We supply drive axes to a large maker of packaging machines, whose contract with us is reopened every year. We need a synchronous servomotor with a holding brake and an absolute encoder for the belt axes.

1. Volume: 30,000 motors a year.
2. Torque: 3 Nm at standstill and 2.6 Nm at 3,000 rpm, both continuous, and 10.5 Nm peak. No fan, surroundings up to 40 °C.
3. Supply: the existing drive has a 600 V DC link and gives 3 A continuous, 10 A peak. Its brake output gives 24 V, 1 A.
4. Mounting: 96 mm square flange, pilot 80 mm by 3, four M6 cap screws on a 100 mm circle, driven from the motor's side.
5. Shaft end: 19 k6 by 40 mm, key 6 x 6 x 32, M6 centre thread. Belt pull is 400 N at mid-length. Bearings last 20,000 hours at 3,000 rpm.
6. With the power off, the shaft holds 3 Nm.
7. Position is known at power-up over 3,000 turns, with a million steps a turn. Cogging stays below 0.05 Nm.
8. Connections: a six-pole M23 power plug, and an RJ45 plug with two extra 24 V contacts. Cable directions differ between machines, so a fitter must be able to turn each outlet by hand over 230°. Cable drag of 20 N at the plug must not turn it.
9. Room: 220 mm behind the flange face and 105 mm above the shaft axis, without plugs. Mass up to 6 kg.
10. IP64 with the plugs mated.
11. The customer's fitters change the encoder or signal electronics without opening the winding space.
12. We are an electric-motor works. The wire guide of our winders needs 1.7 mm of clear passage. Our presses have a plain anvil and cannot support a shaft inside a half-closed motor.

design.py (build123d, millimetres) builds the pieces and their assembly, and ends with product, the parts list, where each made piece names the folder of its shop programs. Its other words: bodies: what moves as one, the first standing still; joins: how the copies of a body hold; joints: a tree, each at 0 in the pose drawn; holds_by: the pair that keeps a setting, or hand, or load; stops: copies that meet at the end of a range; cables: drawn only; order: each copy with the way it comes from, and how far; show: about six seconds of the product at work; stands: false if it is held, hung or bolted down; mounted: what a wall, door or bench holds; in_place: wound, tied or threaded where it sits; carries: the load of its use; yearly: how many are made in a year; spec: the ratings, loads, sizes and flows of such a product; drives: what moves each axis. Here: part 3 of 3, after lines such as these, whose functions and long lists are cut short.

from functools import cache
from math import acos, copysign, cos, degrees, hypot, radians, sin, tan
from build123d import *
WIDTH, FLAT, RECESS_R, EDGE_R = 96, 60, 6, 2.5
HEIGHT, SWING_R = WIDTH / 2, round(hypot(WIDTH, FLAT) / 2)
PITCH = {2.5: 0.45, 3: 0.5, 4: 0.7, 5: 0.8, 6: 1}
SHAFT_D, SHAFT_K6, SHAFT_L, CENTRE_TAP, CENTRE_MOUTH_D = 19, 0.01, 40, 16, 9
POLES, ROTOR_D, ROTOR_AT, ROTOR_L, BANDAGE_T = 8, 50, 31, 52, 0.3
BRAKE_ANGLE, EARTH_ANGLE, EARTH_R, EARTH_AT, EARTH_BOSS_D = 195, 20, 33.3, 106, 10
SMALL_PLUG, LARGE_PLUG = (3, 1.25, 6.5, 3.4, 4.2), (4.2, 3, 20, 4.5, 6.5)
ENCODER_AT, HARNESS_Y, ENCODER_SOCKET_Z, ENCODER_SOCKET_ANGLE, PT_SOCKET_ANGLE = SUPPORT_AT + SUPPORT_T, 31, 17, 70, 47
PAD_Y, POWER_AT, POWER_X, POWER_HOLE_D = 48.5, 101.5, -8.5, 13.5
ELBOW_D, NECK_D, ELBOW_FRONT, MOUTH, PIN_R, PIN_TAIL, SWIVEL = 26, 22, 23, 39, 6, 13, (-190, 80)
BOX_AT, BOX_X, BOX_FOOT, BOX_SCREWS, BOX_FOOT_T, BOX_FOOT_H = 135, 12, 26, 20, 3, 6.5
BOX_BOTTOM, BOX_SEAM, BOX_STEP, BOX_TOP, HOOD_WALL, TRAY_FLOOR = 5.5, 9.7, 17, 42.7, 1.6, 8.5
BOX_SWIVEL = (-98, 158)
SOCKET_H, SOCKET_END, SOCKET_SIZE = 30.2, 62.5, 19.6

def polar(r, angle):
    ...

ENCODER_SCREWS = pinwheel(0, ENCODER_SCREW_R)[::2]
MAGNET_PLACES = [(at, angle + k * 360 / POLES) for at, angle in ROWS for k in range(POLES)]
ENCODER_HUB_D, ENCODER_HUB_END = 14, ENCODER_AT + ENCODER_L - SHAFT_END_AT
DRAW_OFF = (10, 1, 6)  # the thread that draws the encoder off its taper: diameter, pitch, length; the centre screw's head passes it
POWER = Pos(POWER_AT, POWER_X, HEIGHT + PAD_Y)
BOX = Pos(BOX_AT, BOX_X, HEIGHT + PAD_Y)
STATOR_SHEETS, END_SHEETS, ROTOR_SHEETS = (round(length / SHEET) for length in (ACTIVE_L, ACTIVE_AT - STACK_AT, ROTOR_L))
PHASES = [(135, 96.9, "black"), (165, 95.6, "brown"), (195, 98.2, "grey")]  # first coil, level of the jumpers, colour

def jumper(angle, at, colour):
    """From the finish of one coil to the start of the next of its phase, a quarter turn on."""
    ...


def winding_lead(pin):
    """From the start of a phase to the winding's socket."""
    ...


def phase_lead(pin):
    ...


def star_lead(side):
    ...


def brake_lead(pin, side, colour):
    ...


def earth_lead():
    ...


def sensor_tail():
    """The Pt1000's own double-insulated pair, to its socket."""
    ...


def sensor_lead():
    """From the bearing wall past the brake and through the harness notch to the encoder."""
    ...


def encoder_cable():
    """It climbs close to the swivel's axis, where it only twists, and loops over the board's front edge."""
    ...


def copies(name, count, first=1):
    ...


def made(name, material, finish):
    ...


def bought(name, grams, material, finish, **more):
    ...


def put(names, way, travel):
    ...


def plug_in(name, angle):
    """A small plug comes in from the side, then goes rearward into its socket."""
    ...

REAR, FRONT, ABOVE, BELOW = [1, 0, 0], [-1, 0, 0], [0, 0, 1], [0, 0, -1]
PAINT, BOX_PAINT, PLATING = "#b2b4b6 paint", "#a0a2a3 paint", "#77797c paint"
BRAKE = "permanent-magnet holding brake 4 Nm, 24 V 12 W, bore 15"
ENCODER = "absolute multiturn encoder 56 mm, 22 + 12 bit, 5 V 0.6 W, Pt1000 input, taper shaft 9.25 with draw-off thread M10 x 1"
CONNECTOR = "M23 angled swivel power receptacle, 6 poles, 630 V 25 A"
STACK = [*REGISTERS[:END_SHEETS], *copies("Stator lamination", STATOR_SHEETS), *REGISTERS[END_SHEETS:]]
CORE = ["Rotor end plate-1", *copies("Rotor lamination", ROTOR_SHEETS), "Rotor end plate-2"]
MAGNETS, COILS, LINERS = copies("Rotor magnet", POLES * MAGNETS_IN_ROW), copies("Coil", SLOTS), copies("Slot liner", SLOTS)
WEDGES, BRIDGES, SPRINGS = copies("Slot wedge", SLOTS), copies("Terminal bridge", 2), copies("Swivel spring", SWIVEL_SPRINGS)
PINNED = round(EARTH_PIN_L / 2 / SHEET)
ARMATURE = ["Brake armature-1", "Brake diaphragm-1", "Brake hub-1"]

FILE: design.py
ELBOW = ["Connector elbow-1", "Connector cap-1", "Swivel seal-1", "Connector barrel-1", "Barrel seal-1", "Connector insert-1",
         *copies("Power pin", 4), *copies("Brake pin", 2)]

product = {
    "name": "Synchronous servomotor, shaft height 48, with brake and absolute encoder",
    "yearly": 30000,
    "pieces": {
        **made("Front shield", "aluminium A380", PAINT),
        **made("Rear shield", "aluminium A380", PAINT),
        **made("Rear housing", "aluminium A380", PAINT),
        **made("End cover", "aluminium A380", PAINT),
        # The laminations' strip is bought annealed and insulated
        **made("Register lamination", "electrical steel M400-50A", "steel"),
        **made("Stator lamination", "electrical steel M400-50A", "steel"),
        **made("Rotor lamination", "electrical steel M400-50A", "steel"),
        "Slot liner": bought("strip of polyester film faced with aramid paper, thermal class 155, 0.35 mm", 1, "PET", "white plastic"),
        "Slot wedge": bought("strip of polyester film faced with aramid paper, thermal class 155, 0.25 mm", 0.5, "PET", "white plastic"),
        **made("Terminal bridge", "PPS-GF40", "#d9cfa8 plastic"),
        **made("End insulator", "PPS-GF40", "#d9cfa8 plastic"),
        **made("Shaft", "steel C45", "steel"),
        **made("Rotor end plate", "aluminium 6061-T6", "aluminium"),
        **made("Bearing cap", "structural steel S355", "zinc steel"),
        **made("Torque support", "stainless spring steel 301", "stainless steel"),
        **made("Box foot", "aluminium A380", BOX_PAINT),
        **made("Box tray", "aluminium A380", BOX_PAINT),
        **made("Box hood", "aluminium A380", BOX_PAINT),
        **made("Swivel bush", "brass C360", "brass"),
        **made("Socket collar", "zinc", "chrome"),
        **made("Interface board", "FR4", "green plastic"),
        **made("Rating label", "PET", "#d5d7d9 plastic"),
        "Coil": bought("enamelled copper wire 0.53 mm, class 200, coil of 86 turns", 26, "copper", "copper"),
        "Stack coat": bought("epoxy sealing resin and paint, 0.2 mm", 6, "epoxy resin", PAINT),
        "Temperature sensor": bought("Pt1000 winding temperature sensor in a polyester-aramid sleeve, reinforced insulation to IEC 61800-5-1, 6 kV",
                                     0.6, "PET", "white plastic"),
        "Star splice": bought("insulated crimp splice for three winding wires, 10 A", 0.3, "copper", "blue plastic"),
        "Rotor magnet": bought("NdFeB loaf magnet N38UH, 26 x 14 x 3", 6.9, "NdFeB", "nickel"),
        "Bandage": bought("glass-fibre banding tape, resin impregnated", 13, "glass fibre", "#c9b96b plastic"),
        "Core rivet": {"bought": "RIVET 4x56", "finish": "steel"},
        "Shaft key": bought("parallel key DIN 6885 A 6 x 6 x 32", 8.6, "steel C45", "steel"),
        "Brake key": bought("parallel key DIN 6885 A 5 x 5 x 14", 2.5, "steel C45", "steel"),
        # Both bearings are sealed, with C3 clearance and polyurea grease; balls and seals count to the outer ring
        "Front bearing inner": {"bought": "BEARING 6204", "finish": "steel", "grams": 35},
        "Front bearing outer": {"bought": "BEARING 6204", "finish": "blackened steel", "grams": 72},
        "Rear bearing inner": {"bought": "BEARING 6203", "finish": "steel", "grams": 22},
        "Rear bearing outer": {"bought": "BEARING 6203", "finish": "blackened steel", "grams": 44},
        "Wave spring": bought("split wave washer for a 47 mm bearing, 46.4 x 39.2 x 0.5, free height 3.9, 125 N at 2", 1.9, "spring steel", "steel", flexible=True),
        "Swivel spring": bought("preset wave washer of 17-7PH, 18.8 x 15.6 x 0.6, free height 1, 130 N at 0.75", 0.4, "spring steel", "stainless steel", flexible=True),
        "Front circlip": bought("retaining ring DIN 472 47 x 1.75", 7.5, "spring steel", "blackened steel", flexible=True),
        "Brake shim": bought("shim ring DIN 988 15 x 22 x 0.5", 0.8, "steel", "steel"),
        "Dowel": {"bought": "ISO2338 3x8"},
        "Earth pin": bought("slotted spring pin ISO 8752 3 x 10", 0.3, "spring steel", "zinc steel"),
        "Bearing O-ring": {"bought": "ORING 46.5x1.5", "material": "rubber FKM"},
        "Body O-ring": {"bought": "ORING 81x1.5", "material": "rubber FKM"},
        "Foot O-ring": {"bought": "ORING 17x1.5", "material": "rubber FKM"},
        "Base O-ring": {"bought": "ORING 19x1.5", "material": "rubber FKM"},
        # All screws but the earth screw go in with medium-strength threadlocker
        "Tie screw": {"bought": "ISO4762 M5x100", "finish": "zinc steel"},
        "Housing screw": {"bought": "ISO4762 M4x30", "finish": "zinc steel"},
        "Cover screw": {"bought": "ISO4762 M4x12", "finish": "zinc steel"},
        "Earth screw": {"bought": "ISO4762 M4x6", "finish": "zinc steel"},
        "Earth washer": bought("toothed lock washer DIN 6797 A 4.3", 0.1, "spring steel", "zinc steel"),
        "Earth lug": bought("crimp ring terminal M4, 1 mm2", 0.7, "copper", "tin"),
        "Power sleeving": bought("silicone insulating sleeving 12 x 0.5", 0.3, "silicone", "#b5543a rubber"),
        "Wall sleeving": bought("silicone insulating sleeving 11 x 0.5", 0.1, "silicone", "#b5543a rubber"),
        "Housing sleeving": bought("silicone insulating sleeving 11 x 0.5", 0.2, "silicone", "#b5543a rubber"),
        "Signal sleeving": bought("silicone insulating sleeving 8 x 0.5", 0.2, "silicone", "#b5543a rubber"),
        "Cap screw": {"bought": "ISO7380 M3x8"},
        "Brake screw": {"bought": "ISO4762 M3x8"},
        "Centre screw": {"bought": "ISO4762 M5x40"},
        "Encoder screw": {"bought": "ISO7380 M3x5"},
        "Support screw": {"bought": "ISO7380 M3x5"},
        "Connector screw": {"bought": "ISO4762 M3x8", "finish": "zinc steel"},
        "Foot screw": {"bought": "ISO4762 M2.5x6", "finish": "zinc steel"},
        "Tray screw": {"bought": "ISO7380 M2.5x6", "finish": "zinc steel"},
        "Board screw": {"bought": "ISO7380 M2.5x6", "finish": "zinc steel"},
        "Hood screw": {"bought": "ISO7380 M2.5x6", "finish": "zinc steel"},
        "Nose screw": {"bought": "ISO7380 M2.5x5", "finish": "zinc steel"},
        "Brake body": bought(BRAKE, 220, "steel", "zinc steel"),
        "Brake coil": bought(BRAKE, 55, "copper", "copper"),
        "Brake armature": bought(BRAKE, 65, "steel", "blackened steel"),
        "Brake diaphragm": bought(BRAKE, 4, "spring steel", "steel"),
        "Brake hub": bought(BRAKE, 88, "steel", "steel"),
        "Brake plug": bought("keyed wire plug, 2 poles 2.5 apart, 24 V 2 A", 0.3, "PA6-GF30 V0", "white plastic"),
        "Encoder body": bought(ENCODER, 130, "aluminium", "aluminium",
                               threads=[{"male": False, "d": 3, "pitch": PITCH[3], "from": [*xy, 0], "to": [*xy, 7]} for xy in ENCODER_SCREWS]),
        "Encoder shaft": bought(ENCODER, 28, "stainless steel 303", "steel",
                                threads=[{"male": False, "d": DRAW_OFF[0], "pitch": DRAW_OFF[1],
                                          "from": [0, 0, ENCODER_HUB_END], "to": [0, 0, ENCODER_HUB_END - DRAW_OFF[2]]}]),
        "Encoder plug": bought("keyed wire plug JST GH, 6 poles, 1 A", 0.2, "PA6", "white plastic"),
        "Temperature plug": bought("keyed wire plug JST GH, 2 poles, 1 A", 0.1, "PA6", "white plastic"),
        "Winding plug": bought("keyed wire plug, 3 poles, 630 V 10 A", 1.1, "PA6-GF30 V0", "black plastic"),
        "Winding header": bought("keyed wire socket, 3 poles, 630 V 10 A", 0.7, "PA6-GF30 V0", "black plastic"),
        "Sensor plug": bought("keyed wire plug, 2 poles, 1 A, shrouded for 6 kV", 0.7, "PA6-GF30 V0", "white plastic"),
        "Sensor header": bought("keyed wire socket, 2 poles, 1 A, shrouded for 6 kV", 0.5, "PA6-GF30 V0", "white plastic"),
        "Encoder header": bought("board socket JST BM06B-GHS, 1 A", 0.3, "PA6", "white plastic"),
        "Jack header": bought("board socket strip, 2 x 5 poles 2 apart, 2 A", 0.4, "PA6", "black plastic"),
        "Signal jack": bought("shielded RJ45 socket with 100BASE-TX transformer and two 24 V contacts, 1.5 A", 6, "brass C260", "nickel"),
        "Connector foot": bought(CONNECTOR, 28, "zinc", "#8f9193 paint"),
        "Connector elbow": bought(CONNECTOR, 40, "zinc", PLATING),
        "Connector cap": bought(CONNECTOR, 28, "zinc", PLATING),
        "Connector barrel": bought(CONNECTOR, 10, "brass C360", "chrome"),
        "Connector insert": bought(CONNECTOR, 6, "PA6-GF30 V0", "#7d1418 plastic"),
        "Power pin": bought(CONNECTOR, 0.6, "brass C360", "gold"),
        "Brake pin": bought(CONNECTOR, 0.5, "brass C360", "gold"),
        "Swivel seal": bought(CONNECTOR, 0.2, "rubber FKM", "black rubber"),
        "Barrel seal": bought(CONNECTOR, 0.3, "rubber FKM", "black rubber"),
    },
    "bodies": {
        "stator": ["Front shield-1"],
        "rotor": ["Shaft-1", "Shaft key-1", "Brake key-1", *CORE, *copies("Core rivet", 2), *MAGNETS, "Bandage-1",
                  "Front bearing inner-1", "Rear bearing inner-1", "Brake shim-1", *ARMATURE, "Encoder shaft-1", "Centre screw-1"],
        "connector": ELBOW,
        "box": ["Swivel bush-1", "Foot O-ring-2", "Box tray-1", "Box hood-1", "Socket collar-1", "Signal sleeving-1", "Interface board-1",
                "Signal jack-1", "Jack header-1", "Encoder header-1", "Encoder plug-2", "Nose screw-1",
                *copies("Tray screw", 2), *copies("Board screw", 2), *copies("Hood screw", 2)],
    },
    "joins": [
        # Laser seams in the four recesses join and earth the sheets; impregnating resin bonds all that is wound on them
        *[[a, b, "weld"] for a, b in zip(STACK, STACK[1:])],
        *[["Stack coat-1", sheet, "glue"] for sheet in (STACK[0], STACK[-1])],  # it sticks to every sheet
        # Sealant, renewed when they are opened, lies in the two registers and the box's seam; the screws hold them
        [STACK[0], "Front shield-1", "glue"], [STACK[-1], "Rear shield-1", "glue"], ["Box hood-1", "Box tray-1", "glue"],
        *[["Earth pin-1", piece, "press"] for piece in ("Front shield-1", *STACK[:PINNED])],
        *[["Earth pin-2", piece, "press"] for piece in ("Rear shield-1", *STACK[-PINNED:])],
        *[[liner, wedge, "glue"] for liner, wedge in zip(LINERS, WEDGES)],
        *[[bridge, piece, "glue"] for bridge, header in zip(BRIDGES, ("Winding header-1", "Sensor header-1")) for piece in ("End insulator-2", header)],
        *[[liner, coil, "glue"] for liner, coil in zip(LINERS, COILS)],
        *[[coil, f"End insulator-{end}", "glue"] for coil in COILS for end in (1, 2)],
        ["End insulator-1", "Stator lamination-1", "glue"], ["End insulator-2", f"Stator lamination-{STATOR_SHEETS}", "glue"],
        ["Temperature sensor-1", "Coil-2", "glue"], ["Star splice-1", "Coil-3", "glue"],
        *[[sheet, "Shaft-1", "press"] for sheet in CORE],
        *[[magnet, CORE[0 if k < POLES else -1], "glue"] for k, magnet in enumerate(MAGNETS)],  # and to every sheet of its pocket
        *[["Bandage-1", piece, "glue"] for piece in (CORE[0], *MAGNETS, CORE[-1])],
        *[[piece, "Shaft-1", "press"] for piece in ("Front bearing inner-1", "Rear bearing inner-1", "Shaft key-1", "Brake key-1")],
        ["Brake hub-1", "Shaft-1", "press"],  # pressed home on its shim, it clamps the rear inner ring
        ["Rear bearing outer-1", "Rear shield-1", "press"],  # when hot, the cap clamps it on its shoulder
        ["Dowel-1", "Rear shield-1", "press"],
        *[[piece, "Interface board-1", "solder"] for piece in ("Jack header-1", "Encoder header-1")],
        # The six plugs slide in and latch
        ["Winding plug-1", "Winding header-1", "press"], ["Brake plug-1", "Brake body-1", "press"],
        ["Sensor plug-1", "Sensor header-1", "press"], ["Temperature plug-1", "Encoder body-1", "press"],
        ["Encoder plug-1", "Encoder body-1", "press"], ["Encoder plug-2", "Encoder header-1", "press"],
        ["Power sleeving-1", "Rear shield-1", "press"], ["Housing sleeving-1", "Rear housing-1", "press"],
        ["Signal sleeving-1", "Swivel bush-1", "press"], ["Wall sleeving-1", "Rear shield-1", "press"],
        ["Signal jack-1", "Socket collar-1", "glue"], ["Socket collar-1", "Box hood-1", "glue"], ["Rating label-1", "End cover-1", "glue"],
    ],
    "joints": [
        {"name": "shaft", "type": "hinge", "on": "stator", "moves": "rotor", "at": [0, 0, HEIGHT], "axis": REAR},
        {"name": "swivel", "type": "hinge", "on": "stator", "moves": "connector", "at": list(POWER.position), "axis": ABOVE,
         "range": list(SWIVEL), "holds_by": ["Swivel seal-1", "Connector foot-1"]},
        {"name": "box swivel", "type": "hinge", "on": "stator", "moves": "box", "at": list(BOX.position), "axis": ABOVE,
         "range": list(BOX_SWIVEL), "holds_by": ["Swivel spring-1", "Swivel bush-1"]},  # 390 N: about 2 Nm
    ],
    "stops": [{"joint": "swivel", "at": end, "between": ["Connector elbow-1", "Connector foot-1"]} for end in SWIVEL] + [
        {"joint": "box swivel", "at": end, "between": ["Swivel bush-1", "Rear housing-1"]} for end in BOX_SWIVEL],
    # 344 turns a phase, each round 0.48 mWb when hot, give 1.4 Nm/A: 2.6 Nm at 3000 rpm, 3 Nm at 2.2 A; saturating, 10.5 Nm at 8.7 A
    "drives": [{"joint": "shaft", "by": ["Coil-1", "Rotor magnet-1"], "rated": 2.6, "peak": 10.5, "speed": 18000, "brake": True}],
    # Rails: U, V, W from the outside inverter's 600 V link, 2.2 A, 8.7 A peak; 24 V 0.5 A from its brake output; both on the M23 receptacle.
    #   24 V 0.1 A on the RJ45 socket's two extra contacts, from which the interface board makes 5 V 0.25 A and 3.3 V 0.12 A.
    # Motor: three phase leads to the winding's plug; from its socket each to four coils in series, joined in star;
    #   the coil under the splice ends straight in it.
    # Earth: the middle pin to a lug on a milled seat in the rear shield; spring pins bite in both shields and in the welded stack.
    # Brake: two leads to its plug. Pt1000: on a coil at the star point, by its own socket and a plugged lead to the encoder.
    # Encoder: one six-core cable to the board's J2. Screen: from the RJ45's shell by the board's chassis copper and its rear screw
    #   to the tray, and over the bare, sprung faces of the swivel to the housing.
    # The inverter holds the stop circuit and the brake's varistor; without power the brake closes.
    # Leads are PTFE-insulated and cut 20 longer than drawn, for plugging and swivelling; the spare is tied down
    "cables": [
        *[phase_lead(pin) for pin in range(3)], *[winding_lead(pin) for pin in range(3)],
        *[jumper(first + turn, at, colour) for first, at, colour in PHASES for turn in (0, 90, 180)],
        star_lead(1), star_lead(-1), earth_lead(), brake_lead(4, 1, "red"), brake_lead(5, -1, "blue"),
        sensor_tail(), sensor_lead(), encoder_cable(),
    ],
    "order": [
        {"put": ["Front shield-1"]},
        put("Front circlip-1", FRONT, 20), put("Wave spring-1", REAR, 30), put("Bearing O-ring-1", REAR, 20), put("Earth pin-1", REAR, 15),
        # The stack is gauged under load before welding, and sheets are added or left out until it is 58 +-0.25 long:
        # the wave spring then presses with 110 to 140 N
        {"group": "wound stator", "steps": [
            {"put": STACK[:1]}, *[put(sheet, REAR, 10) for sheet in STACK[1:]],
            put(LINERS, REAR, 70), put("End insulator-1", FRONT, 20), put("End insulator-2", REAR, 20),
            {"put": COILS, "in_place": "wound"}, put(WEDGES, REAR, 75), put(["Temperature sensor-1", "Star splice-1"], REAR, 15),
            put(BRIDGES, REAR, 15), put(["Winding header-1", "Sensor header-1"], REAR, 10),
            {"put": ["Stack coat-1"], "in_place": "poured"}]},  # dipped, baked and sprayed with faces, pin holes and sockets masked
        put("@wound stator", REAR, 30),
        {"group": "rotor pack", "steps": [
            {"put": CORE[:1]}, *[put(sheet, REAR, 10) for sheet in CORE[1:]], put(copies("Core rivet", 2), REAR, 65)]},
        {"group": "magnet rotor", "steps": [
            {"put": ["Shaft-1"]}, put("@rotor pack", REAR, 125),
            *[put(magnet, [0, *polar(1, angle)], 15) for magnet, (_, angle) in zip(MAGNETS, MAGNET_PLACES)],
            {"put": ["Bandage-1"], "in_place": "wound"}, put(["Front bearing inner-1", "Front bearing outer-1"], FRONT, 75)]},
        # The receptacle comes wired; its plugs and lug pass the pad's hole and the window while the shield lies open
        {"group": "bearing shield", "steps": [
            {"put": ["Rear shield-1"]}, put(["Rear bearing inner-1", "Rear bearing outer-1"], FRONT, 35),
            put("Bearing cap-1", FRONT, 25), put(copies("Cap screw", 3), FRONT, 25),
            put("Earth pin-2", FRONT, 15), put("Dowel-1", REAR, 15), put("Body O-ring-1", REAR, 15), put("Wall sleeving-1", REAR, 20),
            put("Power sleeving-1", ABOVE, 15), put("Foot O-ring-1", ABOVE, 15),
            put(["Connector foot-1", *ELBOW], ABOVE, 20), put(copies("Connector screw", 4), ABOVE, 55),
            put("Earth washer-1", FRONT, 30), put("Earth lug-1", FRONT, 30), put("Earth screw-1", FRONT, 35)]},
        # Rear bearing and brake hub are pressed on outside the stator, while the shaft stands with its drive end on the anvil
        {"group": "rotor with brake", "steps": [
            {"put": ["@magnet rotor"]}, put("@bearing shield", REAR, 70),  # pressed home by a sleeve on the inner ring
            put("Brake shim-1", REAR, 45), put("Brake key-1", ABOVE, 10),
            put(["Brake body-1", "Brake coil-1", *ARMATURE], REAR, 45), put(copies("Brake screw", 4), REAR, 45)]},
        put("@rotor with brake", REAR, 145),  # between centres, against the magnets' side pull; pushed home by the shield's rim
        put(copies("Tie screw", 4), REAR, 120), put(["Winding plug-1", "Sensor plug-1"], REAR, 45), plug_in("Brake plug-1", BRAKE_ANGLE),
        # The box is built on the open housing, with the encoder cable threaded first
        {"group": "box base", "steps": [
            {"put": ["Box foot-1"]}, *[put(spring, BELOW, 10) for spring in SPRINGS[::-1]],
            put("Swivel bush-1", BELOW, 15), put("Base O-ring-1", BELOW, 15)]},
        {"group": "board", "steps": [{"put": ["Interface board-1"]}, put(["Jack header-1", "Encoder header-1"], ABOVE, 10)]},
        {"group": "socket", "steps": [{"put": ["Socket collar-1"]}, put("Signal jack-1", FRONT, 20)]},
        {"group": "hood", "steps": [{"put": ["Box hood-1"]}, {"put": ["@socket"], "path": [[-16, 0, 0], [0, 0, -40]]}]},
        {"group": "signal housing", "steps": [
            {"put": ["Rear housing-1"]}, put("Body O-ring-2", REAR, 15), put("Housing sleeving-1", ABOVE, 15),
            put("@box base", ABOVE, 20), put(copies("Foot screw", 4), ABOVE, 20),
            put("Foot O-ring-2", ABOVE, 15), put("Box tray-1", ABOVE, 20), put(copies("Tray screw", 2), ABOVE, 25), put("Signal sleeving-1", ABOVE, 35),
            put("@board", ABOVE, 20), put(copies("Board screw", 2), ABOVE, 25), put("Encoder plug-2", ABOVE, 10),
            put("@hood", ABOVE, 40), put("Nose screw-1", FRONT, 10), put(copies("Hood screw", 2), BELOW, 15)]},
        put("@signal housing", REAR, 45), put(copies("Housing screw", 4), REAR, 50),
        {"group": "encoder", "steps": [
            {"put": ["Encoder body-1", "Encoder shaft-1"]}, put("Torque support-1", FRONT, 25), put(copies("Encoder screw", 2), FRONT, 25)]},
        put("@encoder", REAR, 30), put("Centre screw-1", REAR, 55), put(copies("Support screw", 2), REAR, 35),
        plug_in("Temperature plug-1", PT_SOCKET_ANGLE), {"put": ["Encoder plug-1"], "path": [[-SMALL_PLUG[3] - 0.3, 0, 0], [0, -45, 0]]},
        put("End cover-1", REAR, 45), put(copies("Cover screw", 4), REAR, 45),
        put("Rating label-1", REAR, 15), put("Shaft key-1", ABOVE, 15),
    ],
    "show": [
        {"move": {"shaft": 90}, "seconds": 0.7}, {"move": {"shaft": -90}, "seconds": 0.8},
        {"move": {"swivel": -150, "box swivel": -70}, "seconds": 1}, {"move": {"swivel": 0, "box swivel": 0}, "seconds": 1},
        {"move": {"shaft": 1080}, "seconds": 2.5, "steady": True},
    ],
    "carries": [{"on": ["Shaft key-1"], "newtons": 400}],  # a belt's pull at the middle of the shaft end
    "stands": False,
    "mounted": ["Front shield-1"],
    "spec": {
        "size": [SHAFT_L + BOX_AT + SOCKET_END, WIDTH, HEIGHT + PAD_Y + BOX_TOP], "grams": 5400, "volts": 600, "watts": 820, "ip": 64,
        "mates": [["Front shield-1", "PCD 100"], ["Shaft-1", "M6"]],
        "loads": [{"joint": "shaft", "newton_metres": 10.5}],
    },
}
